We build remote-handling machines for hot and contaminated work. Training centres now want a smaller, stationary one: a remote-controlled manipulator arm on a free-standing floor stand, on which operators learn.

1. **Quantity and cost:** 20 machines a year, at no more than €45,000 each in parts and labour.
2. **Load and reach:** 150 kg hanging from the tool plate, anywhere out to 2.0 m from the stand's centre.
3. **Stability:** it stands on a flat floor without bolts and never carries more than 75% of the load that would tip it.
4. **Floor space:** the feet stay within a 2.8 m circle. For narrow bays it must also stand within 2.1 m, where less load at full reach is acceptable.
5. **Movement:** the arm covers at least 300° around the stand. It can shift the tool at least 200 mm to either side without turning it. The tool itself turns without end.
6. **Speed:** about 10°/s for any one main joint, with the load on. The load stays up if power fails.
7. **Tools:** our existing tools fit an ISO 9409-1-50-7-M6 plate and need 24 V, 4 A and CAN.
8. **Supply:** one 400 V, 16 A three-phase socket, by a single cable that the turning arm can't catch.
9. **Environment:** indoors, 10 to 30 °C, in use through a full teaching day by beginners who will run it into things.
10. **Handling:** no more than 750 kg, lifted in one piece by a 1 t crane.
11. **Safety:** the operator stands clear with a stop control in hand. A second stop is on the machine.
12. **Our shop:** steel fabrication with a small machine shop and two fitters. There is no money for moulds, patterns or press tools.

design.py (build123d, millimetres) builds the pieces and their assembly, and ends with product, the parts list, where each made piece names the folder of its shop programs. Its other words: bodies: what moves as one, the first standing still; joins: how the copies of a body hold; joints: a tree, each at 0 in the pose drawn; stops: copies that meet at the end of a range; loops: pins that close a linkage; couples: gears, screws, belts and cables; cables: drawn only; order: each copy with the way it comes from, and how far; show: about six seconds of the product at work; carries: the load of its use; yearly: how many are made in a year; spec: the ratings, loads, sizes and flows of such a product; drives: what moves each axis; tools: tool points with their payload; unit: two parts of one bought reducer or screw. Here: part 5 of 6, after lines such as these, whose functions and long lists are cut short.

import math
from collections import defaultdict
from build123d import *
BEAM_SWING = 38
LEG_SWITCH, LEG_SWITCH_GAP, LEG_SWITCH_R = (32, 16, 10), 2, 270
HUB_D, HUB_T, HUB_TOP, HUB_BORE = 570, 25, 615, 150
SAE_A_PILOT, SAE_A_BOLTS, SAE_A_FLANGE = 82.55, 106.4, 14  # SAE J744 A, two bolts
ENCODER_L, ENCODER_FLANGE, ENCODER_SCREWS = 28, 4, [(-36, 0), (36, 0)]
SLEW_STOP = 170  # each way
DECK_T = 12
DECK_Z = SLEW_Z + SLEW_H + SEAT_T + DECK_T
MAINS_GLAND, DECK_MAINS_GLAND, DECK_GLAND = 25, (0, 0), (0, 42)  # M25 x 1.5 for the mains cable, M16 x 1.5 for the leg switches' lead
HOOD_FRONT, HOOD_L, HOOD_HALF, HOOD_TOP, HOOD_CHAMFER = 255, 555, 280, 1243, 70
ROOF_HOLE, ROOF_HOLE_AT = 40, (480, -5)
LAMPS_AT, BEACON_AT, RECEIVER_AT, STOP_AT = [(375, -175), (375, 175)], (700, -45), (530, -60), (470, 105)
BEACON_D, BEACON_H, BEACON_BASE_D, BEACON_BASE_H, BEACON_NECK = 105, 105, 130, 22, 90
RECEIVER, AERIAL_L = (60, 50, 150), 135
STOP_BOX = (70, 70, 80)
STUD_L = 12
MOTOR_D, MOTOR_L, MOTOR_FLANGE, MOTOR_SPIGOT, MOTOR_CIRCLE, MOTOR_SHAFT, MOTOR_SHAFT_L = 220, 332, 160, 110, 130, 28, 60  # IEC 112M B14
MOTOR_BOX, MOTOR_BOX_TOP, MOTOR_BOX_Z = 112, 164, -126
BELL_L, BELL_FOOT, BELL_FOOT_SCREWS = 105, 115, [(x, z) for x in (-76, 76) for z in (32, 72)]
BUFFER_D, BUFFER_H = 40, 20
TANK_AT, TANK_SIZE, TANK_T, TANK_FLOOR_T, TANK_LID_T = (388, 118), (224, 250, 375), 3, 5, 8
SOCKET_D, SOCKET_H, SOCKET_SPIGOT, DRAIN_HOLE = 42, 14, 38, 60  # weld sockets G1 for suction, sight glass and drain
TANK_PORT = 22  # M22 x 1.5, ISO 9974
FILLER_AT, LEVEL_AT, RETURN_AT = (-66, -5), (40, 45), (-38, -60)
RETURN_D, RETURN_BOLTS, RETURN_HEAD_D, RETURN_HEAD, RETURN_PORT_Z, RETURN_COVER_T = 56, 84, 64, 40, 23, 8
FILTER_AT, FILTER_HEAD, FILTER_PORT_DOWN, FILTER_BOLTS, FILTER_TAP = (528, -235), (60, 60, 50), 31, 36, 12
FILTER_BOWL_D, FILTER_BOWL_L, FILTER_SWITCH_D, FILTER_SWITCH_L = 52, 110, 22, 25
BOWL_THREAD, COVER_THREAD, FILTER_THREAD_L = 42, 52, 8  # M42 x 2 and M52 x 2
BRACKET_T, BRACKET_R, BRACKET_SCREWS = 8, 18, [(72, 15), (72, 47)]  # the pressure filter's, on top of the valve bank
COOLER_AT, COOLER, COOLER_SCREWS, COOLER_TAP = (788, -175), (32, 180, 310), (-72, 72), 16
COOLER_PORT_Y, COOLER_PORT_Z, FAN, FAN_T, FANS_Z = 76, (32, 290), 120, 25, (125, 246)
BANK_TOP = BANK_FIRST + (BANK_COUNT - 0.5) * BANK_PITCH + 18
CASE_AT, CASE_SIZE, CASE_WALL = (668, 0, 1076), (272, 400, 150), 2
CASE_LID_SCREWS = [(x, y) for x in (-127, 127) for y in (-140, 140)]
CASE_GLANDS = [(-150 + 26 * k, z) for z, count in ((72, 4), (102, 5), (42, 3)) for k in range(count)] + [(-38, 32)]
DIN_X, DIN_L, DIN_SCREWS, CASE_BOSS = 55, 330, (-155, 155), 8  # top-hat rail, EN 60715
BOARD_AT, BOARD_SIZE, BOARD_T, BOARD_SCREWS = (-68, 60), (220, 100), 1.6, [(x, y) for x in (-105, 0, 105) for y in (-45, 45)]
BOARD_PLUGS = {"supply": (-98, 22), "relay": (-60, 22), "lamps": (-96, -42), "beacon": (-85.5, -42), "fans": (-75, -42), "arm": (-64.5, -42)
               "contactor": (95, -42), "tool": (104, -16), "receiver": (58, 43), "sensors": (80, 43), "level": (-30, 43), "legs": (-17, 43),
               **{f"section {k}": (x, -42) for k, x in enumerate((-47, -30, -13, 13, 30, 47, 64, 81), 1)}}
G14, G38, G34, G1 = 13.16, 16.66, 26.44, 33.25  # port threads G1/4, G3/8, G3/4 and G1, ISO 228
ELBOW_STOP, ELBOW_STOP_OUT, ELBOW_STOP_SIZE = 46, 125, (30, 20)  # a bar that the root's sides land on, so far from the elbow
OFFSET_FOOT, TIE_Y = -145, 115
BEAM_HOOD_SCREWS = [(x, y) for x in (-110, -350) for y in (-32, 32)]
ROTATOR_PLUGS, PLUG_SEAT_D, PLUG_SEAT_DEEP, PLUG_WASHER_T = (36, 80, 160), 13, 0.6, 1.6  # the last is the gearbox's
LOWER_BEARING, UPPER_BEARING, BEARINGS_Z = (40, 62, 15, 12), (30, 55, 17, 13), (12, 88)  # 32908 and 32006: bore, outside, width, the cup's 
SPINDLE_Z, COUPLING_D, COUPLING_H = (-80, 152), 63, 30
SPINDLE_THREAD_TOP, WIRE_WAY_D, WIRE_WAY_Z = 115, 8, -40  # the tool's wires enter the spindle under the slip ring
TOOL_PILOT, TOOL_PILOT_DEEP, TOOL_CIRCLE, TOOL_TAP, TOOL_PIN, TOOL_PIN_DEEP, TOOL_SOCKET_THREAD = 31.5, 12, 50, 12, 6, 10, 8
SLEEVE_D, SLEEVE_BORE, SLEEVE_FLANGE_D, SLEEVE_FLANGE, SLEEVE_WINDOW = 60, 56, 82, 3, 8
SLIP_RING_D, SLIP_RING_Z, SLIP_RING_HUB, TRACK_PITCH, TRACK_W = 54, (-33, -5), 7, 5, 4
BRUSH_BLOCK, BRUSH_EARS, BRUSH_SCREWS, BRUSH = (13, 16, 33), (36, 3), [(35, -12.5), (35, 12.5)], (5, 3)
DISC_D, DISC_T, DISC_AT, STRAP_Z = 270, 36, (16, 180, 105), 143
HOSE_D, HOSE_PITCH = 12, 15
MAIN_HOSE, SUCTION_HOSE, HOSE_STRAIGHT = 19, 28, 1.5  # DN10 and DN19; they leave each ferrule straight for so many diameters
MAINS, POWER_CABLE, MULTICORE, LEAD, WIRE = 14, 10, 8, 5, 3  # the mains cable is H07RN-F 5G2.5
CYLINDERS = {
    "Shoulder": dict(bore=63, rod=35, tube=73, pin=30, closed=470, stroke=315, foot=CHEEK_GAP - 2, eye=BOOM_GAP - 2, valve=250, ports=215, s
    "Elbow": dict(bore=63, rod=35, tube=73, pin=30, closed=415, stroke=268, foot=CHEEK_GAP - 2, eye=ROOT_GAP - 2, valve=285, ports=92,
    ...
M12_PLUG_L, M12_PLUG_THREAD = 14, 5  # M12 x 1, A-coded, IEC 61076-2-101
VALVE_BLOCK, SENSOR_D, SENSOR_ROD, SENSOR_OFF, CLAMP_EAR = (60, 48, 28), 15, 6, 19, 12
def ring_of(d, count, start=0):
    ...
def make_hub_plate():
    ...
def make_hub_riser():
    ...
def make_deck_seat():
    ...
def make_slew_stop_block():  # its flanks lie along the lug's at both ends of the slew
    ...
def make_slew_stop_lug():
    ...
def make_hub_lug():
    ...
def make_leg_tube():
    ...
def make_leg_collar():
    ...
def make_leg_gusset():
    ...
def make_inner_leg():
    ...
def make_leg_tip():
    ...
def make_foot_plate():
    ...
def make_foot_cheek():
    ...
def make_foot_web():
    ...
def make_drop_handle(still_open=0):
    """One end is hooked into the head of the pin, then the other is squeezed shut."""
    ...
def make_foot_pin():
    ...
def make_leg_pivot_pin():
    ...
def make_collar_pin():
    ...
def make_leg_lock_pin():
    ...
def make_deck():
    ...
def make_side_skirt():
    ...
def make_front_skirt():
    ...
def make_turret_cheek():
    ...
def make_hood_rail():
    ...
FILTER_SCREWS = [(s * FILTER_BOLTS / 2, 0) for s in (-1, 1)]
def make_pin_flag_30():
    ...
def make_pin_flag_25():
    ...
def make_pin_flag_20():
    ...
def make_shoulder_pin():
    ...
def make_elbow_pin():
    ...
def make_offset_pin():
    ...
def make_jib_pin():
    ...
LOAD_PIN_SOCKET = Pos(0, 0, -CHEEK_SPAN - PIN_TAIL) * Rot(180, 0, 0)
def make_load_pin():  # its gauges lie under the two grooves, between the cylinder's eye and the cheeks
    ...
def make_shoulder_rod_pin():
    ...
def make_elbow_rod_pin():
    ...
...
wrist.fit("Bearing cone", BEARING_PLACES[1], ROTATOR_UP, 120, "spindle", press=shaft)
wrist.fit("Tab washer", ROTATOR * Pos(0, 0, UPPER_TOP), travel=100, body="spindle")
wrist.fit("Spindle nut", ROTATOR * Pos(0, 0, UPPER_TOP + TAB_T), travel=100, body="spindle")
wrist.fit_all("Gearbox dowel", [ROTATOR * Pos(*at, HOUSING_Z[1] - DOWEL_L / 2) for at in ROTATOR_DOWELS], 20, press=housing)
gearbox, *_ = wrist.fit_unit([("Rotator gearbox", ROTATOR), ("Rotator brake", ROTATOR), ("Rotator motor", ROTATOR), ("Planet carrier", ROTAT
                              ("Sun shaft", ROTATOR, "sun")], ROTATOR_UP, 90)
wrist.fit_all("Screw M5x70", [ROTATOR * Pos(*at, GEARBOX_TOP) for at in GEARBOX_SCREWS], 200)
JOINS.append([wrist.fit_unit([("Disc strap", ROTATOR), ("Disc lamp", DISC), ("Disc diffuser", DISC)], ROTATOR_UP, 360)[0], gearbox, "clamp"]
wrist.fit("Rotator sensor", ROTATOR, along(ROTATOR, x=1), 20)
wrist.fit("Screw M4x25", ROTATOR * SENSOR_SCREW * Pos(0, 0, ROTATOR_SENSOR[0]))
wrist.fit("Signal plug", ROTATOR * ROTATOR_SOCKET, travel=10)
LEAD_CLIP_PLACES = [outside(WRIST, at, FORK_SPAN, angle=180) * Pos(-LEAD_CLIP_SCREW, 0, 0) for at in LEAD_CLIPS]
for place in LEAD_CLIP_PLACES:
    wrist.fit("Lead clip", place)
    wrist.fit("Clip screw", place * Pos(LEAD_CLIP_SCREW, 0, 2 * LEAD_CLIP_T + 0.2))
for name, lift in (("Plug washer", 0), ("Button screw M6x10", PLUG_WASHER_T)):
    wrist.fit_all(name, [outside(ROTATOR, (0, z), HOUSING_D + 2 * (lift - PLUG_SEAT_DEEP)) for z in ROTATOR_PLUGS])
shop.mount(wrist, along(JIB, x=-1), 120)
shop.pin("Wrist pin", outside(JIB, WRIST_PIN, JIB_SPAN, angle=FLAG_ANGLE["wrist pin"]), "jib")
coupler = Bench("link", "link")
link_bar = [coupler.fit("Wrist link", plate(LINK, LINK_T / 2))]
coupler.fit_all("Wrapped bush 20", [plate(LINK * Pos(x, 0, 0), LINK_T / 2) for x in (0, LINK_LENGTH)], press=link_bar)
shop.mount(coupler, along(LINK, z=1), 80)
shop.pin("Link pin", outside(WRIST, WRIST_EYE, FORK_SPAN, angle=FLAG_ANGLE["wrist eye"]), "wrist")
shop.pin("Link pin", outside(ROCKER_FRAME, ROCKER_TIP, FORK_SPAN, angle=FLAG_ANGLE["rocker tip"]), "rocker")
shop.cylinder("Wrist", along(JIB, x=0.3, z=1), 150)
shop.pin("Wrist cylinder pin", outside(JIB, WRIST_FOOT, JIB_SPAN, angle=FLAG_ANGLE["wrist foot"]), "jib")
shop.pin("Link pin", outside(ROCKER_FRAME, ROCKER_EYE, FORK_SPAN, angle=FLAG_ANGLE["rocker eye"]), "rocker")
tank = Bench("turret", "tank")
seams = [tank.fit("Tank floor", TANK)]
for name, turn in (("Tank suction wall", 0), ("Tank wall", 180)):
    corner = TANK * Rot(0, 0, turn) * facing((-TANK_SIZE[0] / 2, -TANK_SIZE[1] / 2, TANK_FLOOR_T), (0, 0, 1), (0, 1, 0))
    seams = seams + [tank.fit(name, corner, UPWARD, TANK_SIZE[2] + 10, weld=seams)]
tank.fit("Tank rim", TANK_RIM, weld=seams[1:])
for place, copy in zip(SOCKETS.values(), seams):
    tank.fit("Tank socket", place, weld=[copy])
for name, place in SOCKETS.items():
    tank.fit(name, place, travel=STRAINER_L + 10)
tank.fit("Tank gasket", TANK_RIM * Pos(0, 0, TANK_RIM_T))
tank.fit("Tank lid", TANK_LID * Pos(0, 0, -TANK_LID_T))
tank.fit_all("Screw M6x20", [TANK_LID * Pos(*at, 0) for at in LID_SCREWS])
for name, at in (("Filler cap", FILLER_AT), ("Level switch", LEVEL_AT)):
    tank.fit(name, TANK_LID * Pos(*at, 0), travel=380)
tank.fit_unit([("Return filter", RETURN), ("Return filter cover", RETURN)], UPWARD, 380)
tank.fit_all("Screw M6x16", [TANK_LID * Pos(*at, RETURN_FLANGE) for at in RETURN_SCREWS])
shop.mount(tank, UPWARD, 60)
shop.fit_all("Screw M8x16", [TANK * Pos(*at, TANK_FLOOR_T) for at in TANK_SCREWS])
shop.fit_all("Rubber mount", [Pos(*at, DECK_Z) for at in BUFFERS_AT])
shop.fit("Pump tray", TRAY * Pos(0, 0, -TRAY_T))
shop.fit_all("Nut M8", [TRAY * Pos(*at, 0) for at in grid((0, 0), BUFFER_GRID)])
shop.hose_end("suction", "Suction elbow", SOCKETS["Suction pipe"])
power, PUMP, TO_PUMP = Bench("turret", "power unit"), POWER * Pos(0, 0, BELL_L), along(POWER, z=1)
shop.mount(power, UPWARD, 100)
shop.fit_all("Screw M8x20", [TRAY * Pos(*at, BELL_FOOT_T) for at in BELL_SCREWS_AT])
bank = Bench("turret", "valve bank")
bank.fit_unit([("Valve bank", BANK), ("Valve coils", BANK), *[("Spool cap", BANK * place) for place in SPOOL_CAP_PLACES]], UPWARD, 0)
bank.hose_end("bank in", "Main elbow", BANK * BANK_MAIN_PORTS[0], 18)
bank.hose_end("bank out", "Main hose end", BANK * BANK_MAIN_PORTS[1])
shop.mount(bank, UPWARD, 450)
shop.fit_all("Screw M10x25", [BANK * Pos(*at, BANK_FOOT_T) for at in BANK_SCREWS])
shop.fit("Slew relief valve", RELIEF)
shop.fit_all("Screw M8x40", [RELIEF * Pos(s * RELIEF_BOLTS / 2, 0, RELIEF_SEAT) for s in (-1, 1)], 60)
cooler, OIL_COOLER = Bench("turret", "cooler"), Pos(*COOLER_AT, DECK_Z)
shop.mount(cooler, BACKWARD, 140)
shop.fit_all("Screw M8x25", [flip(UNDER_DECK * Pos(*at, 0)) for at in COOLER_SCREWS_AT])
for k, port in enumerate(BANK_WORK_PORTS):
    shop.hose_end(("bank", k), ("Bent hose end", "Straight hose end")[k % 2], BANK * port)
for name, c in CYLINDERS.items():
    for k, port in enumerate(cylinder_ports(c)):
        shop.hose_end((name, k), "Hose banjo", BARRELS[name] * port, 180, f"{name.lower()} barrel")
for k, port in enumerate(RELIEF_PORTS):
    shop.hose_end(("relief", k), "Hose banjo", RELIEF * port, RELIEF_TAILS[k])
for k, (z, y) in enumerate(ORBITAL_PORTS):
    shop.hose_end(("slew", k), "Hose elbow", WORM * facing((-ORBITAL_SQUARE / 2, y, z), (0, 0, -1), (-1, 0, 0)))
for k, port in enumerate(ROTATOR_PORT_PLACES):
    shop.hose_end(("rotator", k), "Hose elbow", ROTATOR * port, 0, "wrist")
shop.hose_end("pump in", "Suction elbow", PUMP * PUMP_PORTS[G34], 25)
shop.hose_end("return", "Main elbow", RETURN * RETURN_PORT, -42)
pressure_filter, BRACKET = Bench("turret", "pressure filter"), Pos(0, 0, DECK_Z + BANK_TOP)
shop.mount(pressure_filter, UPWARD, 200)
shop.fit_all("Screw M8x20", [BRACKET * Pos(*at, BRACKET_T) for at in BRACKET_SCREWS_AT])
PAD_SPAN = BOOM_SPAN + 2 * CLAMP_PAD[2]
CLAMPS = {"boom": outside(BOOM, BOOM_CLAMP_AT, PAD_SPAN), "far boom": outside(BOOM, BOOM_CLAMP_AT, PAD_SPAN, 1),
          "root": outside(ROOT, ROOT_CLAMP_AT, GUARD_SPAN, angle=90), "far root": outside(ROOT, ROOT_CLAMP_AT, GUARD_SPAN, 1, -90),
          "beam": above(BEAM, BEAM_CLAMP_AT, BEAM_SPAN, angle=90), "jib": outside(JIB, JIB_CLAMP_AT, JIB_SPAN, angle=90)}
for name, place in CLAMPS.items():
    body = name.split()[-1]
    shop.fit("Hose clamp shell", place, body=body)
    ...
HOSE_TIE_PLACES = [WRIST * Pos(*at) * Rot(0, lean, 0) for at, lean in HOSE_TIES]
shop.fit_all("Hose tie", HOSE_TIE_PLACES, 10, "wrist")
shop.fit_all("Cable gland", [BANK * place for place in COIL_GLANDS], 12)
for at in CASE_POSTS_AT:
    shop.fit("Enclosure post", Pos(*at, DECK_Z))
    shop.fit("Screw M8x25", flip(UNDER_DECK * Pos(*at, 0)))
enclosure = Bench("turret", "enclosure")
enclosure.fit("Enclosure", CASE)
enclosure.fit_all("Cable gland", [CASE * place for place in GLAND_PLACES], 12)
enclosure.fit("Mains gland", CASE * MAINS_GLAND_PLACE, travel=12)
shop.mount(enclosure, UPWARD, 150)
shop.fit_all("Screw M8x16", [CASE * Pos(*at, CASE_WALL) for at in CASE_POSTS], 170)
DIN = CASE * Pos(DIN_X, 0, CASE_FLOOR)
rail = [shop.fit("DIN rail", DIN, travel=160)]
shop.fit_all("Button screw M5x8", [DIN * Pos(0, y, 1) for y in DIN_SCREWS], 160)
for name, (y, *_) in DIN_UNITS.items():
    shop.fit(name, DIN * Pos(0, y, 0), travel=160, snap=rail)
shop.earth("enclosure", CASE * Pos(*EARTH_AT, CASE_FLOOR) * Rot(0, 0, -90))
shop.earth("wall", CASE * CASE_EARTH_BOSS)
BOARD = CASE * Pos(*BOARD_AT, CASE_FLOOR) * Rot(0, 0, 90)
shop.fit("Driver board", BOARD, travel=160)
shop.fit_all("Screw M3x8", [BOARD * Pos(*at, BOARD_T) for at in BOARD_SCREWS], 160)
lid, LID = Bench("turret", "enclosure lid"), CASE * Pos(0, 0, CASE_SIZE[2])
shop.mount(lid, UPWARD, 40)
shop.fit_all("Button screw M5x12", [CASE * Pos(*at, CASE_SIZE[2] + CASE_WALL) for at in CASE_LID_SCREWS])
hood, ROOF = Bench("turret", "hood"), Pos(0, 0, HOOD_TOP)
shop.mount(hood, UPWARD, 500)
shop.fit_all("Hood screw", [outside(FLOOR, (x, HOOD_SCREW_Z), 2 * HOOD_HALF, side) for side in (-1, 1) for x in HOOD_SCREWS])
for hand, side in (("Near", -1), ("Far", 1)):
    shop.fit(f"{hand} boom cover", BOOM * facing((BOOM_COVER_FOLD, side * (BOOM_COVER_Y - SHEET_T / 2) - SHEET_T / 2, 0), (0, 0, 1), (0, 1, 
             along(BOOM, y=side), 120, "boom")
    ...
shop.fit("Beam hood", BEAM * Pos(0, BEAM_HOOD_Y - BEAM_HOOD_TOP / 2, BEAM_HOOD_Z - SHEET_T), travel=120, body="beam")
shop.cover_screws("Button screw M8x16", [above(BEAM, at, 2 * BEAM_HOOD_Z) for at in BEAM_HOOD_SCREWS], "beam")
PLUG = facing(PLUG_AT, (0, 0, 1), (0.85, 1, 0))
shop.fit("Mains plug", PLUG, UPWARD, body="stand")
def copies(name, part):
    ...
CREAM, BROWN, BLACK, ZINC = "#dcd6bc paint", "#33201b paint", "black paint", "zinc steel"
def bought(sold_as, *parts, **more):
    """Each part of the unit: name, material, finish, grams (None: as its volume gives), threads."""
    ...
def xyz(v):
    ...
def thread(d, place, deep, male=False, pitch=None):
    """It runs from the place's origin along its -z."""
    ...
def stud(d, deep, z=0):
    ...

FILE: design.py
bought("three-phase motor, frame 112M B14, 4 kW, 1440 rpm, 400 V",
       ("Pump motor", "aluminium", BLACK, 19000, *[thread(8, Pos(*at, 0), 15) for at in ring_of(MOTOR_CIRCLE, 4, 45)]),
       ("Pump motor cowl", "steel", BLACK, 840), ("Pump motor rotor", "steel", "steel", 8200))
bought("bell housing with foot, IEC 112 B14 to SAE A",
       ("Bell housing", "aluminium A356", "aluminium", None, *[thread(10, Pos(s * SAE_A_BOLTS / 2, 0, BELL_L), 18) for s in (-1, 1)]))
bought("jaw coupling size 28, keyed bores 28 and 16", ("Pump coupling", "aluminium", "aluminium", None))
bought("hydraulic gear pump 8 cm3, SAE A flange, 25 MPa", ("Gear pump", "aluminium", "aluminium", 2700, *[thread(*port, 12) for port in PUMP_PORTS.items()]),
       ("Pump shaft", "steel", "ground steel", None))
bought(f"rubber buffer mount {BUFFER_D} x {BUFFER_H} M8, studs 11 and 20 mm",
       ("Rubber mount", "rubber CR on steel plates", "black rubber", 90, stud(8, 11), thread(8, flip(Pos(0, 0, BUFFER_H)), 20, True)))
bought("load-sensing proportional valve bank, 7 sections with a pressure limiter for each port, 20 l/min, inlet with bypass compensator, relief and "
       "unloading valve, solenoids 24 V 0.8 A",
       ("Valve bank", "cast iron", BLACK, 28000, *[thread(G14, port, 12) for port in BANK_WORK_PORTS], *[thread(G38, port, 12) for port in BANK_MAIN_PORTS],
        *[thread(8, Pos(*at, BANK_TOP), FILTER_TAP + 2) for at in BRACKET_SCREWS]),
       ("Spool cap", "aluminium", "aluminium", None),
       ("Valve coils", "copper", "black plastic", 4200, *[thread(16, place, GLAND_THREAD + 0.5) for place in COIL_GLANDS]))
bought("air-blast oil cooler G3/8, 35 W/K, with two guarded fans 24 V 10 W",
       ("Oil cooler", "aluminium", BLACK, 2200, *[thread(G38, port, 12) for port in COOLER_PORTS],
        *[thread(8, flip(Pos(0, y, 0)), COOLER_TAP) for y in COOLER_SCREWS]),
       ("Cooler fan", "PBT-GF30", "black plastic", 220))
BOWL_SEAT, COVER_SEAT = flip(Pos(0, 0, -FILTER_HEAD[2])), Pos(0, 0, RETURN_HEAD)
bought("pressure filter G3/8, 10 micron, 25 MPa, with bypass valve 0.6 MPa and clogging switch 24 V that is locked out while the oil is cold",
       ("Pressure filter", "steel", BLACK, 1300, *[thread(G38, port, 12) for port in FILTER_PORTS],
        *[thread(8, Pos(*at, 0), FILTER_TAP + 2) for at in FILTER_SCREWS], thread(BOWL_THREAD, BOWL_SEAT, FILTER_THREAD_L, pitch=2)),
       ("Pressure filter bowl", "steel", BLACK, 1000, thread(BOWL_THREAD, BOWL_SEAT, FILTER_THREAD_L, True, 2)))
bought("tank-top return filter G3/8, 25 micron, with bypass valve, side port and screw cover",
       ("Return filter", "aluminium", "aluminium", 700, thread(G38, RETURN_PORT, 12), thread(COVER_THREAD, COVER_SEAT, FILTER_THREAD_L, pitch=2)),
       ("Return filter cover", "PA6-GF30", "black plastic", None, thread(COVER_THREAD, COVER_SEAT, FILTER_THREAD_L, True, 2)))
LID_THREAD = stud(TANK_PORT, TANK_LID_T + 4)  # filters, lid fittings and hose ends bring their own seals, which aren't drawn
bought("weld socket G1", ("Tank socket", "mild steel S235", BLACK, None, thread(G1, FLOOR, SOCKET_H + TANK_T)))
bought("screw-in suction pipe with strainer, 125 micron, G1 to G3/4",
       ("Suction pipe", "steel", ZINC, 280, stud(G1, SOCKET_H), stud(G34, ADAPTOR_TIP - ADAPTOR_HEX, ADAPTOR_TIP)))
bought("magnetic drain plug G1", ("Drain plug", "steel", ZINC, None, stud(G1, SOCKET_H)))
bought("oil sight glass G1", ("Sight glass", "aluminium", "aluminium", None, stud(G1, SOCKET_H)))
bought("filler and breather cap M22 x 1.5", ("Filler cap", "PA6", "black plastic", None, LID_THREAD))
bought("oil level and temperature switch M22 x 1.5, 24 V", ("Level switch", "brass", "brass", 180, LID_THREAD))
bought("banjo hose end G1/4 for DN6 hose, with hollow bolt and bonded seals", ("Hose banjo", "steel", ZINC, 85, stud(G14, 10)))
bought("banjo hose end G3/8 for DN10 hose, with hollow bolt and bonded seals", ("Pump banjo", "steel", ZINC, 180, stud(G38, 10)))
for name, (size, _, angle, _) in HOSE_TAILS.items():
    bought(f"crimped hose end with swivel nut {HOSE_SIZES[size][0]} for {HOSE_SIZES[size][1]} hose, {angle} degrees",
           (name, "steel", ZINC, {G14: 55, G38: 110, G34: 260}[size], thread(size, Pos(0, 0, ADAPTOR_TIP), ADAPTOR_TIP - SWIVEL_NUT[0])))
for size, name in ADAPTORS.items():
    bought(f"male adaptor {HOSE_SIZES[size][0]}, 60 degree cone, with bonded seal",
           (name, "steel", ZINC, None, stud(size, PORT_THREAD), stud(size, ADAPTOR_TIP - ADAPTOR_HEX, ADAPTOR_TIP)))
bought("stacking hose clamp for 12 mm hoses, three lanes, middle part", ("Hose clamp", "PP", "black plastic", None))
bought("stacking hose clamp for 12 mm hoses, three lanes, outer part", ("Hose clamp shell", "PP", "black plastic", None))
for d in (LEAD, MULTICORE):
    bought(f"slit rubber insert for a 12 mm clamp, {d} mm cable", (f"Cable sleeve {d}", "rubber NBR", "black rubber", None))

bought("steel enclosure 400 x 272 x 150, IP65",
       ("Enclosure", "steel", "light grey paint", None, *[thread(5, Pos(*at, CASE_SIZE[2]), 13) for at in CASE_LID_SCREWS],
        *[thread(d, Pos(*at, CASE_FLOOR), CASE_FLOOR - 1) for places, d in CASE_BOSSES for at in places], thread(5, CASE_EARTH_BOSS, CASE_BOSS + 1),
        *[thread(16, place, GLAND_PLATE) for place in GLAND_PLACES], thread(MAINS_GLAND, MAINS_GLAND_PLACE, GLAND_PLATE)))
bought("brass cable gland M25 x 1.5, cable 10 to 17 mm, IP68", ("Mains gland", "brass", "nickel", 73, stud(MAINS_GLAND, GLAND_THREAD)))
bought("lid for steel enclosure 400 x 272, with gasket", ("Enclosure lid", "steel", "light grey paint", None, thread(5, LID_EARTH_BOSS, CASE_BOSS + 1)))
bought("crimp ring terminal M5 for 1.5 to 2.5 mm2, bare", ("Earth lug", "copper, tinned", "tin", None))
bought("toothed lock washer for M5, DIN 6798 A", ("Earth lock washer", "spring steel", ZINC, None))
bought("top-hat rail 35 x 7.5, EN 60715", ("DIN rail", "steel", ZINC, None))
for name, sold_as, grams in (("Mains terminals", "rail terminal blocks 4 mm2, three phases and earth, four clamps each", 70),
                             ("Motor breaker", "motor circuit breaker 400 V, 6.3 to 10 A, with isolator", 350),
                             ("Contactor", "contactor 400 V 12 A, coil 24 V", 480),
                             ("Phase monitor", "phase monitoring relay 400 V", 130),
                             ("Safety relay", "two-channel safety relay 24 V, monitored reset, contacts 12 A", 190),
                             ("Power supply", "DIN rail power supply 400 V to 24 V 20 A, fused", 1500)):
    bought(sold_as, (name, "PC V0", "light grey plastic", grams))
bought("CEE plug 400 V 16 A, five pins", ("Mains plug", "PA6", "red plastic", 170))
bought(f"P-clip {P_CLIP_D} mm, band 12 wide, rubber-lined steel, M5", ("P-clip band", "steel", ZINC, 6.3), ("P-clip liner", "rubber EPDM", "black rubber", 1.5))
bought("nylon P-clip 5 mm, 10 wide, M4, black", ("Lead clip", "PA6", "black plastic", 0.6), flexible=True)
bought("black nylon tie, 4.8 wide, drawn tight and cut off", ("Hose tie", "PA6", "black plastic", None), flexible=True)
bought("rubber edge trim for 12 mm plate, cut to length", ("Edge trim", "rubber EPDM", "black rubber", None))
bought("rubber grommet for a 40 mm hole", ("Roof grommet", "rubber EPDM", "black rubber", None))
ROOF_THREAD, BEACON_THREAD = stud(8, STUD_L), Pos(0, 0, BEACON_BASE_H + 8)
bought("round LED work lamp 110 mm, 24 V 18 W, on a swivel foot", ("Work lamp", "aluminium", BLACK, 480, ROOF_THREAD),
       ("Work lamp lens", "PC", "white plastic", None))
bought("amber LED beacon 24 V 6 W, one-bolt base", ("Beacon base", "ABS", "black plastic", 220, ROOF_THREAD, thread(BEACON_NECK, BEACON_THREAD, 8, True, 2)),
       ("Beacon lens", "PC", "#f07d14 plastic", 110, thread(BEACON_NECK, BEACON_THREAD, 8, pitch=2)))
# The receiver is sold with its transmitter, which the operator carries: two sticks, a latching stop button and a start button
bought("safety radio remote control receiver 24 V, CAN, two stop contacts (PL d) and a start contact, with aerial",
       ("Radio receiver", "PA6", "#d8d4c4 plastic", 450, ROOF_THREAD),
       ("Aerial", "rubber", "black rubber", 20))
bought("emergency stop station, two NC contacts 24 V 6 A", ("Stop station", "PC", "white plastic", 170, ROOF_THREAD), ("Stop button", "PC", "red plastic", 20))

PITCH_AXIS, SWING_AXIS = along(FLOOR, y=-1), along(ROOT, z=-1)  # forward and down, and toward the far side, count as positive
# The elbow's cylinder stands on the turret, so the elbow's window moves with the shoulder: 0 to its stop with the shoulder right back,
# -90 to -7 with it right forward. The elbow's range here is the one with the shoulder at 0
RANGES = {"slew": [-SLEW_STOP, SLEW_STOP], "shoulder": [-36, 57], "elbow": [-23, ELBOW_STOP], "offset": [-35 - BEAM_SWING, 40 - BEAM_SWING],
          "jib": [-27, 77], "wrist": [-42, 65]}


def hinge(name, on, moves, at, axis, **more):
    return {"name": name, "type": "hinge", "on": on, "moves": moves, "at": xyz(at),
            "axis": unit(axis)} | ({"range": RANGES[name]} if name in RANGES else {}) | more


JOINTS = [hinge("slew", "stand", "turret", SLEW.position, UPWARD), hinge("shoulder", "turret", "boom", BOOM.position, PITCH_AXIS),
          hinge("elbow", "boom", "root", ROOT.position, PITCH_AXIS),
          hinge("offset", "root", "beam", BEAM.position, SWING_AXIS), hinge("head", "beam", "head", HEAD.position, SWING_AXIS),
          hinge("tie", "root", "tie", point(CLEVIS, y=TIE_Y), SWING_AXIS),
          hinge("jib", "head", "jib", JIB.position, PITCH_AXIS), hinge("wrist", "jib", "wrist", WRIST.position, PITCH_AXIS),
          hinge("rotator", "wrist", "spindle", ROTATOR.position, ROTATOR_UP),
          hinge("rocker", "jib", "rocker", ROCKER_FRAME.position, PITCH_AXIS), hinge("link", "wrist", "link", LINK.position, PITCH_AXIS),
          hinge("slew worm", "turret", "slew worm", WORM.position, along(WORM, z=1)), hinge("sun", "wrist", "sun", ROTATOR.position, ROTATOR_UP),
          hinge("pump", "turret", "pump shaft", POWER.position, TO_PUMP)]
LOOPS = [{"between": ["tie", "head"], "at": xyz(TIE.position), "axis": unit(SWING_AXIS)},
         {"between": ["link", "rocker"], "at": xyz(in_side(JIB, LINK_TO).position), "axis": unit(PITCH_AXIS)}]
for name, (on, moves, foot, eye, axis) in ANCHORS.items():
    barrel, rod = f"{name.lower()} barrel", f"{name.lower()} rod"
    JOINTS += [hinge(barrel, on, barrel, foot, axis),
               {"name": rod, "type": "slide", "on": barrel, "moves": rod, "at": xyz(eye), "axis": unit(eye - foot),
                "range": xyz([-RUN_OUT[name], CYLINDERS[name]["stroke"] - RUN_OUT[name]])}]
    LOOPS.append({"between": [rod, moves], "at": xyz(eye), "axis": unit(axis)})


def ram(joint, rated, peak, speed):
    """Torques with the cylinder pulling, on its lever as drawn.

    Rated at 160 bar, peak at the 180 bar of the holding valve, which is the brake. Shoulder, elbow and jib push about half as hard again.
    The piston sides of offset and wrist are limited to 100 bar, and their holding valves to 115, so that these push no harder than they pull:
    460 MPa at most in the tie bar's pins, and 880 Nm on the tool flange, which opens at 965.
    """
    name = joint.title()
    return {"joint": joint, "by": [f"{name} cylinder barrel-1", f"{name} cylinder rod-1"], "rated": rated, "peak": peak, "speed": speed, "brake": True}


PAYLOAD = 150
AXES = ("slew", "shoulder", "elbow", "offset", "jib", "wrist", "rotator")
WORK_CYCLE = [(35, 0, 20, -38, 0, -20, 0, 1.5),  # swing to the work; the last number is the seconds
              (35, 35, 5, -38, 30, -38, 0, 1.5),  # reach down
              (35, 35, 5, -38, 30, -38, 360, 1),  # turn the tool
              (-30, -10, -10, -60, 0, 25, 360, 2),  # lift and carry across
              (0, 0, 0, 0, 0, 0, 360, 1.5)]

# ---- Hoses and cables; the points between their ends are in the frame of the link that carries them
FRAMES = {"stand": FLOOR, "turret": FLOOR, "boom": BOOM, "root": ROOT, "beam": BEAM, "head": HEAD, "jib": JIB, "rocker": ROCKER_FRAME, "wrist": WRIST}
CABLES = []


def via(body, x, y, z, way=None, frame=None):
    frame = frame or FRAMES[body]
    return body, point(frame, x, y, z), way and along(frame, *way)


def into(stop):
    return stop[0], stop[1], -stop[2]


def clamped(name, lane, way):
    x, z = CLAMP_LANES[lane]
    return [via(name.split()[-1], x, way * y, z, (0, way, 0), CLAMPS[name]) for y in (-14, 14)]


def lay(d, *stops, finish="black rubber"):
    """Where a stop has no direction, the run passes it along the arc through its neighbours."""
    through = []
    for k, (body, at, way) in enumerate(stops):
        if not way:
            before, after = at - stops[k - 1][1], stops[k + 1][1] - at
            way = before.normalized() * after.length + after.normalized() * before.length
        through.append([body, xyz(at), unit(way)])
    CABLES.append({"d": d, "finish": finish, "through": through})

def from_bank(row, k):
    """Out of a valve section and round to the hood's open front."""
    z = DECK_Z + BANK_LEVELS[row] + (42, 0)[k]
    return [HOSE_ENDS["bank", 2 * row + k], via("turret", (262, 305)[k], (-36, -22)[k], z, (-1, 0, 0))]


def shoulder_loop(side, lane, layer):
    """The slack that hangs beside the turret's cheek."""
    y, out = side * (130 + HOSE_PITCH * lane), HOSE_PITCH * layer
    return [via("turret", 35 + out, y, 975 - out), via("turret", -85, y, 862 - out, (-1, 0, 0))]


def up_the_boom(side, lane, layer):
    return [via("boom", -8, side * (112 + HOSE_PITCH * (2 * lane + layer - 1)), 199, (0.15, 0, 1))]


def over_the_elbow(side, lane):
    """From the boom's clamp to the root's, outside the plates, the pins' heads and the rod's eye, with slack for the elbow on its stop."""
    hand, (x, z) = "far " * (side > 0), CLAMP_LANES[lane]
    return [*clamped(hand + "boom", lane, -side), via("boom", 36 + x, side * (PAD_SPAN / 2 + z + 4), 500), *clamped(hand + "root", lane, -side)]


def over_the_offset(lane, layer):
    """Under the hood's flange, in an arch across the upright pin and between the posts, with slack for the beam's whole swing."""
    x, y, z = ((-193, -66, 29), (-189, 59, 26), (-198, 70, 27))[lane]
    top_x, top_y, top_z = ((-30, -33, 81), (-19, -17, 87), (-26, -3, 84))[lane]
    up = HOSE_PITCH * layer
    return [via("root", x, y - 10 * layer, z + 11 * layer), via("beam", top_x, top_y, top_z + up),
            via("beam", BEAM_HOOD_SCREWS[0][0], CLAMP_LANES[lane][0], 104 + up)]


def along_the_beam(lane):
    x, z = CLAMP_LANES[lane]
    return [*clamped("beam", lane, 1), via("beam", -375, x, 60 + z, (-1, 0, 0.05))]


def main_hose(d, start, end):
    ends = [(body, at + way * HOSE_STRAIGHT * d, way) for body, at, way in (HOSE_ENDS[start], HOSE_ENDS[end])]
    lay(d, HOSE_ENDS[start], ends[0], into(ends[1]), into(HOSE_ENDS[end]))


for k in (0, 1):
    s = HOSE_PITCH * k
    lay(HOSE_D, *from_bank(0, k), via("turret", 190, -70 - s, 860 - 2 * s), via("turret", 115, -125, 822 - s / 2), into(HOSE_ENDS["relief", 1 + 2 * k]))
    lay(HOSE_D, HOSE_ENDS["relief", 2 * k], via("turret", -47 + 44 * k, -299, 760, (0, 0, -1)), via("turret", 40 + 25 * k, -285, 668 + 30 * k),
        into(HOSE_ENDS["slew", k]))
    lay(HOSE_D, *from_bank(1, k), via("turret", 195, s - 12, 895 - 4 * s), via("turret", 118, 32 + s, 842 - 2.5 * s),
        via("turret", 52 - s / 2, 40 + s, 905 - 2 * s), into(HOSE_ENDS["Shoulder", 1 - k]))
    lay(HOSE_D, *from_bank(4, k), via("turret", 150, -85 - s, 1075 - 2 * s), via("turret", 70 + s, -145, 925 - s), via("turret", -60, -150, 848 - s),
        via("turret", -215, -160, 800 - s),
        via("turret", -372 - s, -112, 810 - s), into(HOSE_ENDS["Elbow", k]))
    lay(HOSE_D, *from_bank(5, k), via("turret", 150, -75 - s, 1110 - 2 * s), *shoulder_loop(-1, 1, k), *up_the_boom(-1, 1, k), *over_the_elbow(-1, 3 + k),
        (via("root", -157, -128, 19, (-1, -1.1, -0.35)), via("root", -298, -204, -11, (-1, -0.35, -0.1)))[k], into(HOSE_ENDS["Offset", k]))
    lay(HOSE_D, *from_bank(6, k), via("turret", 150, -70 - s, 1145 - 2 * s), *shoulder_loop(-1, 0, k), *up_the_boom(-1, 0, k), *over_the_elbow(-1, k),
        *over_the_offset(0, k), *along_the_beam(3 * k), via("head", -108 - 3 * k, -50, 100 + 19 * k), via("head", -155 - s, -80, 10 + 4 * k),
        via("head", -212, -92 - 3 * k, -50 + s), via("jib", -140, -54 - s, 26), *clamped("jib", 2 + 3 * k, 1),
        via("jib", -310, -52 - s, 20), via("jib", -380, -56 - s, -35), via("jib", -455, -58 - s, -62),
        *[via("wrist", 0, HOSE_PITCH / 2 - s, z, (0, 0, 1), place) for place in HOSE_TIE_PLACES[::-1] for z in (-3, 3)], into(HOSE_ENDS["rotator", 1 - k]))
    for row, name, lane in ((2, "Wrist", 1), (3, "Jib", 2)):
        last = {"Jib": [via("head", -63, 24 + s, 92 + s / 2), via("head", -108, 88 + s, -24), via("head", -111, 79 + s, -42), via("head", -132, 55 + s, -122 + s)],
                "Wrist": [via("head", -48, 6 - 12 * k, 115 + 10 * k), via("head", -160, 94 - s, 38), via("head", -214, 95 - s, 8),
                          via("head", -274, 84 - s, 28)]}
        lay(HOSE_D, *from_bank(row, k), via("turret", 170, 40 + s, 935 + 40 * row - 2 * s), *shoulder_loop(1, row - 2, k), *up_the_boom(1, row - 2, k),
            *over_the_elbow(1, 3 * (row - 2) + k), *over_the_offset(lane, k), *along_the_beam(lane + 3 * k), *last[name], into(HOSE_ENDS[name, k]))

main_hose(SUCTION_HOSE, "suction", "pump in")
for ends in (("pump out", "filter in"), ("filter out", "bank in"), ("bank out", "cooler in"), ("cooler out", "return")):
    main_hose(MAIN_HOSE, *ends)


def gland(place, way):
    """Through one of the enclosure's glands: inward (1) or outward (-1)."""
    return [via("turret", 0, 0, z, (0, 0, -way), CASE * place) for z in (28, -10)][::way]


def terminal(name, end, shift=0):
    """The wire entry of a unit on the rail, at its front (-1) or rear (1) end."""
    y, _, long, high = DIN_UNITS[name]
    return via("turret", end * long / 2, y + shift, DIN_H + high - 38, (end, 0, 0), DIN)


def plug(name):
    return via("turret", *BOARD_PLUGS[name], BOARD_T, (0, 0, 1), BOARD)


def in_case(x, y, z):
    return via("turret", x, y, z, frame=CASE)


def from_board(name, k):
    (x, y, _), (gland_y, gland_z) = point(CASE.inverse() * BOARD, *BOARD_PLUGS[name]), CASE_GLANDS[k]
    return [plug(name), in_case(x + 4, y - 36, max(gland_z, 50) + 11), in_case(-75, gland_y + 22, gland_z + 6), *gland(GLAND_PLACES[k], -1)]


def to_roof(x, y):
    return [via("turret", ROOF_HOLE_AT[0] + x, ROOF_HOLE_AT[1] + y, HOOD_TOP + z, (0, 0, 1)) for z in (-8, 5)]


def on_roof(at, x, y, z, way=None):
    return via("turret", at[0] + x, at[1] + y, HOOD_TOP + z, way)


def transducer(name, k):
    c = CYLINDERS[name]
    return via(f"{name.lower()} barrel", sensor_tail(c) - M12_PLUG_L, 6 * k - 3, c["tube"] / 2 + SENSOR_OFF, (-1, 0, 0), BARRELS[name] * Rot(c["sensor"], 0, 0))


def load_pin(key, k):
    return via("turret", 6 * k - 3, 0, M12_PLUG_L, (0, 0, 1), LOAD_PIN_PLACES[key] * LOAD_PIN_SOCKET)


def rotator_sensor(k):
    return via("wrist", 0, 6 * k - 3, M12_PLUG_L, (0, 0, 1), ROTATOR * ROTATOR_SOCKET)


def clogging_switch(k):
    return via("turret", 8 * k - 4, -FILTER_SWITCH_D / 2, FILTER_SWITCH_L - 7, (0, -1, 0), FILTER * FILTER_SWITCH)


def to_leg_switch(leg, k):
    """Between the lugs, and round into its rear face."""
    y, z = 6 * k - 3, LEG_SWITCH[2] / 2
    return [via("stand", -LEG_SWITCH[0] - 22 - y, -22, z, (0, 1, 0), LEG_SWITCHES[leg]), via("stand", -LEG_SWITCH[0], y, z, (1, 0, 0), LEG_SWITCHES[leg])]


def encoder(k):
    return via("turret", 6 * k - 3, 0, ENCODER_L + M12_PLUG_L, (0, 0, 1), ENCODER)


def brushes(side, down):
    return via("wrist", SLEEVE_D / 2 + 8, side * BRUSH_BLOCK[1] / 2, BRUSH_TOP - down, (0, side, 0), ROTATOR)


# 400 V, 16 A, three phases and earth, from the plug through the slewing ring and the deck's gland to the mains terminals and the motor breaker.
#   The breaker feeds the phase monitor, the power supply and the contactor, which runs the pump motor (8.2 A).
#   Earth goes from the terminals to the enclosure, its lid and, in its cable, the motor; on to the deck; and through the slewing ring to the stand.
# 24 V, 20 A, from the power supply to the safety relay and the driver board.
#   Each of the relay's two channels runs through one contact of the roof's stop button and one stop contact of the radio receiver, which opens on the
#   transmitter's stop button and when the link is lost. The relay cuts solenoids, contactor and tool (11 A) whatever the board does, watches the
#   contactor's auxiliary contact, and closes again only on the transmitter's start button, through the receiver's start contact.
#   The board pulls in the contactor (0.2 A) through the phase monitor's contact.
#   Two multicores of 12 x 0.75 reach the 14 spool solenoids and the unloading valve (0.8 A each, 8 at once). Each section has its own fused feed with a
#   high-side switch, a pulsed low-side switch for each solenoid, and a shunt by which the board holds the current: no single short moves a spool.
#   Fused outputs run the work lamps (1.5 A), the beacon (0.3 A) and the cooler's fans (0.8 A), and through the arm's multicore the disc lamp (0.8 A)
#   and, by a switch of its own, the tool (4 A). The slip ring passes the tool's supply and CAN to the socket in the flange, for electric grippers and tools.
#   The board stops the pump when the loop through level switch and clogging switch opens: oil low or over 70 C, or 4 bar across the pressure filter.
#   Over CAN it reads the receiver and the chain of two load pins, slew encoder, five transducers and rotator sensor (0.6 A).
# Load limiter: shoulder and elbow cylinder both stand on the turret, each on a load pin, so their forces and levers give the whole moment of arm and load.
#   The pins carry that force whether it passes through the oil or, at the end of a stroke, through the piston on its cap.
#   At 75% of the tipping load the board stops every move that adds to it. On spread legs, even at their shortest, it tips with 220 kg at the
#   full reach of 2320, so the board allows 165 kg there and the rated 150 kg everywhere. A leg in its steep hole opens the loop of leg switches: then it
#   tips with 153 kg, and the board allows 115 kg at full reach and 150 kg to 1950.
# Oil, 160 bar at most, 11 l/min: tank, pump, pressure filter, valve bank, cooler, return filter. Each section has two hoses to its cylinder or
#   motor; holding valves, the slew's worm and the rotator's discs are the brakes. The suction line is DN19 (0.7 m/s), and lies under the oil's level.
#   The main hoses are DN10 (2.4 m/s), and bend no tighter than 130. The pressure filter's bypass opens at 6 bar, so the pump always reaches the bank's relief.
#   The pump runs unloaded between moves, and 10 bar over the load during them: about 1.5 kW of heat with the rated load, against the 1.8 kW that
#   cooler and tank shed at 45 K. Oil is filled in and the return element lifted out through the roof's hatch; it drains through the deck.
#   The pressure filter's bowl unscrews behind the side hatch. Neither change opens a hose.
# The leads to the roof part at plugs under the hood, so that it lifts off; these and the ties under the covers aren't drawn
lay(MAINS, via("stand", 0, 0, 0, (0, 0, -1), PLUG), via("stand", 640, 1150, 9), via("stand", 600, 900, 9), via("stand", 200, 330, 9), via("stand", 45, 20, 100),
    via("stand", 25, -10, 380), via("stand", 0, 0, HUB_TOP - HUB_T, (0, 0, 1)),
    via("turret", 0, 0, DECK_Z - DECK_T, (0, 0, 1)), via("turret", 0, 0, DECK_Z + 28, (0, 0, 1)), via("turret", 55, -10, 840, (1, -0.3, 0)),
    *[via("turret", 0, y, P_CLIP_AXIS, (0, 1, 0), MAINS_CLIP) for y in (-12, 12)], via("turret", 400, -66, 772, (1, 0.1, 0)),
    via("turret", 455, -36, 850, (0, 0, 1)), via("turret", 452, -34, 1092, (0, 0, 1)), *gland(MAINS_GLAND_PLACE, 1), into(terminal("Mains terminals", -1)))
lay(POWER_CABLE, terminal("Contactor", -1), *gland(GLAND_PLACES[12], -1), via("turret", 464, -44, 1097), via("turret", 489, -37, 991),
    via("turret", -MOTOR_BOX / 2, 125, MOTOR_BOX_Z, (1, 0, 0), POWER))
for first, a, second, b, rise in (("Motor breaker", 10, "Contactor", -5, 0), ("Motor breaker", 0, "Phase monitor", 0, -8),
                                  ("Motor breaker", -10, "Power supply", 0, 40),
                                  ("Contactor", 10, "Safety relay", -5, 0), ("Contactor", 2, "Phase monitor", 6, 6),
                                  ("Safety relay", 5, "Power supply", -20, 4)):
    start, end = terminal(first, 1, a), terminal(second, 1, b)
    lay(WIRE, start, *[("turret", Vector(CASE_AT[0] + 131, at.Y + s * 13, start[1].Z + rise), Vector(0, 1, 0)) for at, s in ((start[1], 1), (end[1], -1))],
        into(end))
lay(LEAD, terminal("Mains terminals", 1, 4), in_case(99, -149, 35), via("turret", 131, -124, 51, (0, 1, 0.4), CASE), into(terminal("Motor breaker", 1, 18)))
EARTH_WIRE = "#a8c820 plastic"
lay(WIRE, terminal("Mains terminals", 1, -7), in_case(108, -150, 24), into(EARTHS["enclosure"]), finish=EARTH_WIRE)
lay(WIRE, terminal("Mains terminals", -1, -8), in_case(-50, -175, 50), in_case(-108, -150, 88), into(EARTHS["lid"]), finish=EARTH_WIRE)
lay(WIRE, EARTHS["wall"], via("turret", 535, 205, 900), into(EARTHS["deck"]), finish=EARTH_WIRE)
lay(WIRE, EARTHS["under deck"], via("turret", 35, -40, 720), via("stand", 25, -25, 600), via("stand", 5, -55, 490), via("stand", 5, -112, 555),
    into(EARTHS["hub"]), finish=EARTH_WIRE)
lay(WIRE, terminal("Phase monitor", -1), in_case(-16, -22, 70), in_case(-24, 125, 70), into(plug("contactor")))
lay(LEAD, terminal("Power supply", -1, -25), in_case(-60, 5, 72), into(plug("supply")))
lay(LEAD, terminal("Safety relay", -1, 5), in_case(-60, -2, 58), into(plug("relay")))
# Each coil multicore fans out to four plugs, and the arm's to two
for name, k, place in zip(("section 6", "section 2"), (0, 9), COIL_GLANDS):
    lay(POWER_CABLE, *from_board(name, k), *[via("turret", 0, 0, z, (0, 0, -1), BANK * place) for z in (27, -GLAND_THREAD - 0.5)])
lay(WIRE, plug("tool"), in_case(-48, 130, 48), in_case(-32, 25, 48), into(plug("arm")))
lay(LEAD, *from_board("fans", 10), via("turret", 460, -124, 1082), via("turret", 542, -130, 1030), via("turret", 701, -187, 1016),
    via("turret", -50, -52, FAN_T, (0, 0, -1), OIL_COOLER * FAN_PLACES[1]))
lay(LEAD, *from_board("legs", 11), via("turret", 463, -91, 1097), via("turret", 460, -57, 1014), via("turret", 447, -23, 839),
    via("turret", 368, -35, 768, (-1, 0, 0)), via("turret", 260, -36, 768, (-1, 0, 0)),
    via("turret", 105, 26, 810), via("turret", 16, 41, 826), *[via("turret", *DECK_GLAND, DECK_Z + z, (0, 0, -1)) for z in (27, -DECK_T)],
    via("stand", -17, 35, 599), via("stand", 21, 13, 539), via("stand", 132, -6, 566, frame=RADIALS[0]), *to_leg_switch(0, 1))
for k in range(3):  # the four switches are in series
    lay(LEAD, *[into(stop) for stop in to_leg_switch(k, 0)[::-1]], via("stand", 150, 0, 575, frame=RADIALS[k]), via("stand", 70, 70, 570, frame=RADIALS[k]),
        via("stand", 150, -10, 575, frame=RADIALS[k + 1]), *to_leg_switch(k + 1, 1))
lay(LEAD, *from_board("level", 4), via("turret", 476, -157, 1201, (0, -0.5, 1)), via("turret", 487, -176, 1216, (1, -0.7, 0)), into(clogging_switch(0)))
lay(LEAD, clogging_switch(1), via("turret", 491, -171, 1222), via("turret", 440, -120, 1222), via("turret", 395, 60, 1222),
    via("turret", *LEVEL_AT, 34, (0, 0, -1), TANK_LID))
lay(LEAD, *from_board("lamps", 5), via("turret", 472, -70, 1200), *to_roof(-8, -4), on_roof(ROOF_HOLE_AT, -35, -35, 36),
    on_roof(LAMPS_AT[0], 2, 4, 30, (-1, -0.3, 0)))
lay(LEAD, on_roof(LAMPS_AT[0], -4, 10, 33, (0, 1, 0)), on_roof(LAMPS_AT[0], 54, 177, 5), on_roof(LAMPS_AT[1], 30, -81, 13),
    on_roof(LAMPS_AT[1], -4, -10, 33, (0, 1, 0)))
lay(LEAD, *from_board("beacon", 6), via("turret", 477, -61, 1199), *to_roof(8, 0), on_roof(ROOF_HOLE_AT, 37, 2, 31), on_roof(ROOF_HOLE_AT, 98, -7, 11),
    on_roof(BEACON_AT, -BEACON_BASE_D / 2, 0, 6, (1, 0, 0)))
lay(LEAD, *from_board("receiver", 7), via("turret", 478, -38, 1200), *to_roof(0, -9), on_roof(RECEIVER_AT, -RECEIVER[0] / 2, 5, 30, (1, -0.4, 0)))
lay(LEAD, terminal("Safety relay", -1, -5), *gland(GLAND_PLACES[8], -1), via("turret", 478, -18, 1200), *to_roof(0, 8),
    on_roof(STOP_AT, 5, -STOP_BOX[1] / 2, 25, (0, 1, 0)))
lay(LEAD, terminal("Safety relay", -1), in_case(-67, -34, 47), *gland(GLAND_PLACES[3], -1), via("turret", 469, -39, 1146), via("turret", 493, -14, 1201),
    *to_roof(8, -9), on_roof(RECEIVER_AT, -RECEIVER[0] / 2, 15, 42, (1, -0.4, 0)))
lay(LEAD, *from_board("sensors", 1), via("turret", 430, -105, 1185), via("turret", 300, -70, 1200), via("turret", 174, 85, 1100), via("turret", 112, 115, 926),
    into(load_pin("shoulder foot", 1)))
lay(LEAD, load_pin("shoulder foot", 0), via("turret", 53, 131, 871), via("turret", 161, 75, 860), via("turret", 150, -20, 857),
    via("turret", 67, -33, 880), into(transducer("Shoulder", 0)))
lay(LEAD, transducer("Shoulder", 1), via("turret", 27, -55, 925, (0, -1, 0.25)), via("turret", 12, -85, 948, (-0.5, -1, 0.5)), via("turret", -60, -165, 880),
    via("turret", -85, -275, 790), via("turret", -85, -288, 735), via("turret", -186, -232, 682), into(encoder(0)))
lay(LEAD, encoder(1), via("turret", -290, -140, 680), via("turret", -330, 20, 655), via("turret", -365, 125, 690), into(load_pin("nose", 0)))
lay(LEAD, load_pin("nose", 1), via("turret", -487, 109, 703), via("turret", -420, 26, 710), into(transducer("Elbow", 0)))
lay(LEAD, transducer("Elbow", 1), via("turret", -451, -63, 739), via("turret", -369, -118, 863), via("turret", -293, -105, 950), *up_the_boom(-1, 0, -1),
    *clamped("boom", 2, 1), via("boom", 10, -82, 448), via("root", -67, -92, -56), via("root", -160, -100, -160), via("root", -273, -126, -134),
    into(transducer("Offset", 0)))
lay(LEAD, transducer("Offset", 1), via("root", -318, -88, -128, (-0.75, 0.65, 0)), via("beam", -230, -40, -72), via("head", -20, -40, -95),
    via("head", -140, -32, -160), into(transducer("Jib", 0)))
lay(LEAD, transducer("Jib", 1), via("head", -178, -58, -135), via("head", -140, -66, -40), via("head", -200, -55, 95), into(transducer("Wrist", 0)))

lay(LEAD, transducer("Wrist", 1), via("jib", -55, -54, 87, (0, -0.5, -1)), via("jib", -96, -72, 51, (-1, 0, -0.05)), via("rocker", 60, -49, 137),
    via("rocker", -12, -56, 131), via("wrist", 23, -35, 192), via("wrist", -15, -11, 222), into(rotator_sensor(1)))
lay(LEAD, rotator_sensor(0), via("wrist", -42, -20, 216, (0, -1, 0)), via("wrist", -40, -37, 197, (0, 0, -1)),
    *[via("wrist", 0, y, LEAD_CLIP_AXIS, (0, 1, 0), place) for place in LEAD_CLIP_PLACES for y in (-5, 5)], via("wrist", -50, -34, -8), into(brushes(-1, 15)))
lay(MULTICORE, *from_board("arm", 2), via("turret", 430, -80, 1180), via("turret", 300, -45, 1195), via("turret", 166, 54, 1112), *shoulder_loop(1, -1, 0),
    *up_the_boom(1, 0, -1), *over_the_elbow(1, 2), via("root", -188, 17, 51), via("beam", -34, -42, 107), via("beam", -232, -16, 116),
    via("beam", -398, -26, 121), via("head", -111, -69, 99), via("head", -177, -89, 35), via("head", -255, -76, -37),
    via("jib", -110, -58, -18), *clamped("jib", 0, 1), via("jib", -320, -52, -25), via("jib", -410, -58, -92), via("jib", -476, -69, -97),
    via("wrist", -57, -30, -32), into(brushes(-1, 26)))
lay(LEAD, brushes(1, 15), via("wrist", -53, 31, -19), via("wrist", -34, 119, 39), via("wrist", DISC_AT[0], 130, 50, (-1, 0, 0), ROTATOR))
WIRE_FLOOR = WIRE_WAY_Z + (WIRE - WIRE_WAY_D) / 2
lay(WIRE, *[via("spindle", x, 0, z, way, ROTATOR)  # from the slip ring's lower end, through the cross hole and down to the socket
            for x, z, way in ((25.5, SLIP_RING_Z[0], (0, 0, -1)), (16, WIRE_FLOOR, (-1, 0, 0)), (8, WIRE_FLOOR, (-1, 0, 0)), (-2, WIRE_FLOOR - 10, (0, 0, -1)),
                              (-2, SPINDLE_Z[0] + TOOL_PILOT_DEEP + TOOL_SOCKET_THREAD, (0, 0, -1)))])

if __name__ == "__main__":
    assembly = Compound(children=[
        *copies("Hub plate", make_hub_plate()),  # Hub plate
        *copies("Hub riser", make_hub_riser()),  # Hub riser
        *copies("Hub lug", make_hub_lug()),  # Hub lug
        *copies("Slew stop block", make_slew_stop_block()),  # Slew stop block
        *copies("Leg switch", make_leg_switch()),  # Leg switch
        *copies("Screw M4x16", cap_screw(4, 16)),  # Screw M4x16
        *copies("Leg tube", make_leg_tube()),  # Leg tube
        *copies("Leg collar", make_leg_collar()),  # Leg collar
        *copies("Leg gusset", make_leg_gusset()),  # Leg gusset
        *copies("Leg pivot pin", make_leg_pivot_pin()),  # Leg pivot pin
        *copies("R-clip", make_r_clip()),  # R-clip
        *copies("Leg lock pin", make_leg_lock_pin()),  # Leg lock pin
        *copies("Drop handle", make_drop_handle()),  # Drop handle
        *copies("Inner leg", make_inner_leg()),  # Inner leg
        *copies("Leg tip", make_leg_tip()),  # Leg tip
        *copies("Collar pin", make_collar_pin()),  # Collar pin
        *copies("Foot plate", make_foot_plate()),  # Foot plate
        *copies("Foot cheek", make_foot_cheek()),  # Foot cheek
        *copies("Foot web", make_foot_web()),  # Foot web
        *copies("Foot pin", make_foot_pin()),  # Foot pin
        *copies("Slew ring", make_slew_ring()),  # Slew ring
        *copies("Slew housing", make_slew_housing()),  # Slew housing
        *copies("Slew worm", make_slew_worm()),  # Slew worm
        *copies("Screw M12x65", cap_screw(12, 65)),  # Screw M12x65
        *copies("Encoder magnet", make_encoder_magnet()),  # Encoder magnet
        *copies("Slew encoder", make_slew_encoder()),  # Slew encoder
        *copies("Screw M5x12", cap_screw(5, 12)),  # Screw M5x12
        *copies("Signal plug", make_signal_plug()),  # Signal plug
        *copies("Slew motor", make_slew_motor()),  # Slew motor
        *copies("Slew motor shaft", make_slew_motor_shaft()),  # Slew motor shaft
        *copies("Screw M12x30", cap_screw(12, 30)),  # Screw M12x30
        *copies("Deck", make_deck()),  # Deck
        *copies("Deck seat", make_deck_seat()),  # Deck seat
        *copies("Slew stop lug", make_slew_stop_lug()),  # Slew stop lug
        *copies("Screw M12x50", cap_screw(12, 50)),  # Screw M12x50
        *copies("Side skirt", make_side_skirt()),  # Side skirt
        *copies("Front skirt", make_front_skirt()),  # Front skirt
        *copies("Turret cheek", make_turret_cheek()),  # Turret cheek
        *copies("Hood rail", make_hood_rail()),  # Hood rail
        *copies("Edge trim", make_edge_trim()),  # Edge trim
        *copies("Cable gland", make_cable_gland()),  # Cable gland
        *copies("Mains gland", make_mains_gland()),  # Mains gland
        *copies("Plain nut M8", make_plain_nut()),  # Plain nut M8
        *copies("P-clip band", make_p_clip_band()),  # P-clip band
        *copies("P-clip liner", make_p_clip_liner()),  # P-clip liner
        *copies("Earth lock washer", make_earth_lock_washer()),  # Earth lock washer
        *copies("Earth lug", make_earth_lug()),  # Earth lug
        *copies("Earth screw", make_earth_screw()),  # Earth screw
        *copies("Boom side", make_boom_side()),  # Boom side
        *copies("Shoulder boss", make_shoulder_boss()),  # Shoulder boss
        *copies("Boom web", make_boom_web()),  # Boom web
        *copies("Elbow stop", make_elbow_stop()),  # Elbow stop
        *copies("Boom post", make_boom_post()),  # Boom post
        *copies("Clamp pad", make_clamp_pad()),  # Clamp pad
        *copies("Bush 40", make_bush_40()),  # Bush 40
        *copies("Shoulder pin", make_shoulder_pin()),  # Shoulder pin
        *copies("Keeper plate", make_keeper_plate()),  # Keeper plate
        *copies("Screw M8x16", cap_screw(8, 16)),  # Screw M8x16
        *copies("Grease nipple", make_grease_nipple()),  # Grease nipple
        *copies("Shoulder cylinder barrel", cylinder_barrel(CYLINDERS["Shoulder"])),  # Shoulder cylinder barrel
        *copies("Shoulder cylinder rod", cylinder_rod(CYLINDERS["Shoulder"])),  # Shoulder cylinder rod
        *copies("Shoulder transducer", cylinder_sensor(CYLINDERS["Shoulder"])),  # Shoulder transducer
        *copies("Shoulder feeler", cylinder_feeler(CYLINDERS["Shoulder"])),  # Shoulder feeler
        *copies("Shoulder holding valve", cylinder_valve(CYLINDERS["Shoulder"])),  # Shoulder holding valve
        *copies("Wrapped bush 30", wrapped_bush(30)),  # Wrapped bush 30
        *copies("Load pin", make_load_pin()),  # Load pin
        *copies("Pin flag 30", make_pin_flag_30()),  # Pin flag 30
        *copies("Button screw M6x12", button_screw(6, 12)),  # Button screw M6x12
        *copies("Circlip 30", circlip(30)),  # Circlip 30
        *copies("Shoulder rod pin", make_shoulder_rod_pin()),  # Shoulder rod pin
        *copies("Root side", make_root_side()),  # Root side
        *copies("Elbow boss", make_elbow_boss()),  # Elbow boss
        *copies("Root web", make_root_web()),  # Root web
        *copies("Root bulkhead", make_root_bulkhead()),  # Root bulkhead
        *copies("Root clevis", make_root_clevis()),  # Root clevis
        *copies("Hose guard", make_hose_guard()),  # Hose guard
        *copies("Elbow pin", make_elbow_pin()),  # Elbow pin
        *copies("Elbow cylinder barrel", cylinder_barrel(CYLINDERS["Elbow"])),  # Elbow cylinder barrel
        *copies("Elbow cylinder rod", cylinder_rod(CYLINDERS["Elbow"])),  # Elbow cylinder rod
        *copies("Elbow transducer", cylinder_sensor(CYLINDERS["Elbow"])),  # Elbow transducer
        *copies("Elbow feeler", cylinder_feeler(CYLINDERS["Elbow"])),  # Elbow feeler
        *copies("Elbow holding valve", cylinder_valve(CYLINDERS["Elbow"])),  # Elbow holding valve
        *copies("Elbow rod pin", make_elbow_rod_pin()),  # Elbow rod pin
        *copies("Beam plate", make_beam_plate()),  # Beam plate
        *copies("Offset boss", make_offset_boss()),  # Offset boss
        *copies("Beam web", make_beam_web()),  # Beam web
        *copies("Beam post", make_beam_post()),  # Beam post
        *copies("Bush 35", make_bush_35()),  # Bush 35
        *copies("Offset pin", make_offset_pin()),  # Offset pin
        *copies("Head side", make_head_side()),  # Head side
        *copies("Head wall", make_head_wall()),  # Head wall
        *copies("Head clevis", make_head_clevis()),  # Head clevis
        *copies("Tie bar", make_tie_bar()),  # Tie bar
        *copies("Wrapped bush 25", wrapped_bush(25)),  # Wrapped bush 25
        *copies("Tie eye", make_tie_eye()),  # Tie eye
        *copies("Clevis pin", make_clevis_pin()),  # Clevis pin
        *copies("Pin flag 25", make_pin_flag_25()),  # Pin flag 25
        *copies("Circlip 25", circlip(25)),  # Circlip 25
        *copies("Offset cylinder barrel", cylinder_barrel(CYLINDERS["Offset"])),  # Offset cylinder barrel
        *copies("Offset cylinder rod", cylinder_rod(CYLINDERS["Offset"])),  # Offset cylinder rod
        *copies("Offset transducer", cylinder_sensor(CYLINDERS["Offset"])),  # Offset transducer
        *copies("Offset feeler", cylinder_feeler(CYLINDERS["Offset"])),  # Offset feeler
        *copies("Offset holding valve", port_valves(CYLINDERS["Offset"])),  # Offset holding valve
        *copies("Offset rod pin", make_offset_rod_pin()),  # Offset rod pin
        *copies("Jib side", make_jib_side()),  # Jib side
        *copies("Jib boss", make_jib_boss()),  # Jib boss
        *copies("Jib top web", make_jib_top_web()),  # Jib top web
        *copies("Jib bottom web", make_jib_bottom_web()),  # Jib bottom web
        *copies("Jib post", make_jib_post()),  # Jib post
        *copies("Jib pin", make_jib_pin()),  # Jib pin
        *copies("Angled nipple", make_angled_nipple()),  # Angled nipple
        *copies("Jib cylinder barrel", cylinder_barrel(CYLINDERS["Jib"])),  # Jib cylinder barrel
        *copies("Jib cylinder rod", cylinder_rod(CYLINDERS["Jib"])),  # Jib cylinder rod
        *copies("Jib transducer", cylinder_sensor(CYLINDERS["Jib"])),  # Jib transducer
        *copies("Jib feeler", cylinder_feeler(CYLINDERS["Jib"])),  # Jib feeler
        *copies("Jib holding valve", cylinder_valve(CYLINDERS["Jib"])),  # Jib holding valve
        *copies("Jib cylinder pin", make_jib_cylinder_pin()),  # Jib cylinder pin
        *copies("Wrist pin", make_wrist_pin()),  # Wrist pin
        *copies("Rocker plate", make_rocker_plate()),  # Rocker plate
        *copies("Wrist boss", make_wrist_boss()),  # Wrist boss
        *copies("Bush 25", make_bush_25()),  # Bush 25
        *copies("Wrist cheek", make_wrist_cheek()),  # Wrist cheek
        *copies("Rotator housing", make_rotator_housing()),  # Rotator housing
        *copies("Bearing cup", bearing_cup(UPPER_BEARING)),  # Bearing cup
        *copies("Lower bearing cup", bearing_cup(LOWER_BEARING)),  # Lower bearing cup
        *copies("Rotator cap", make_rotator_cap()),  # Rotator cap
        *copies("Shaft seal", make_shaft_seal()),  # Shaft seal
        *copies("Cap O-ring", make_cap_o_ring()),  # Cap O-ring
        *copies("Rotator spindle", make_rotator_spindle()),  # Rotator spindle
        *copies("Tool socket", make_tool_socket()),  # Tool socket
        *copies("Slip ring rotor", make_slip_ring_rotor()),  # Slip ring rotor
        *copies("Slip ring sleeve", make_slip_ring_sleeve()),  # Slip ring sleeve
        *copies("Brush block", make_brush_block()),  # Brush block
        *copies("Screw M3x12", cap_screw(3, 12)),  # Screw M3x12
        *copies("Set screw", make_set_screw()),  # Set screw
        *copies("Bearing cone", bearing_cone(UPPER_BEARING)),  # Bearing cone
        *copies("Lower bearing cone", bearing_cone(LOWER_BEARING)),  # Lower bearing cone
        *copies("Screw M5x25", cap_screw(5, 25)),  # Screw M5x25
        *copies("Spindle nut", make_spindle_nut()),  # Spindle nut
        *copies("Tab washer", make_tab_washer()),  # Tab washer
        *copies("Gearbox dowel", make_gearbox_dowel()),  # Gearbox dowel
        *copies("Disc strap", make_disc_strap()),  # Disc strap
        *copies("Disc lamp", make_disc_lamp()),  # Disc lamp
        *copies("Disc diffuser", make_disc_diffuser()),  # Disc diffuser
        *copies("Rotator gearbox", make_rotator_gearbox()),  # Rotator gearbox
        *copies("Rotator brake", make_rotator_brake()),  # Rotator brake
        *copies("Rotator motor", make_rotator_motor()),  # Rotator motor
        *copies("Planet carrier", make_planet_carrier()),  # Planet carrier
        *copies("Sun shaft", make_sun_shaft()),  # Sun shaft
        *copies("Rotator sensor", make_rotator_sensor()),  # Rotator sensor
        *copies("Screw M4x25", cap_screw(4, 25)),  # Screw M4x25
        *copies("Lead clip", make_lead_clip()),  # Lead clip
        *copies("Clip screw", button_screw(4, 8)),  # Clip screw
        *copies("Screw M5x70", cap_screw(5, 70)),  # Screw M5x70
        *copies("Plug washer", plain_washer(6, 12, PLUG_WASHER_T)),  # Plug washer
        *copies("Button screw M6x10", button_screw(6, 10)),  # Button screw M6x10
        *copies("Wrist link", make_wrist_link()),  # Wrist link
        *copies("Wrapped bush 20", wrapped_bush(20)),  # Wrapped bush 20
        *copies("Link pin", make_link_pin()),  # Link pin
        *copies("Pin flag 20", make_pin_flag_20()),  # Pin flag 20
        *copies("Circlip 20", circlip(20)),  # Circlip 20
        *copies("Wrist cylinder barrel", cylinder_barrel(CYLINDERS["Wrist"])),  # Wrist cylinder barrel
        *copies("Wrist cylinder rod", cylinder_rod(CYLINDERS["Wrist"])),  # Wrist cylinder rod
        *copies("Wrist transducer", cylinder_sensor(CYLINDERS["Wrist"])),  # Wrist transducer
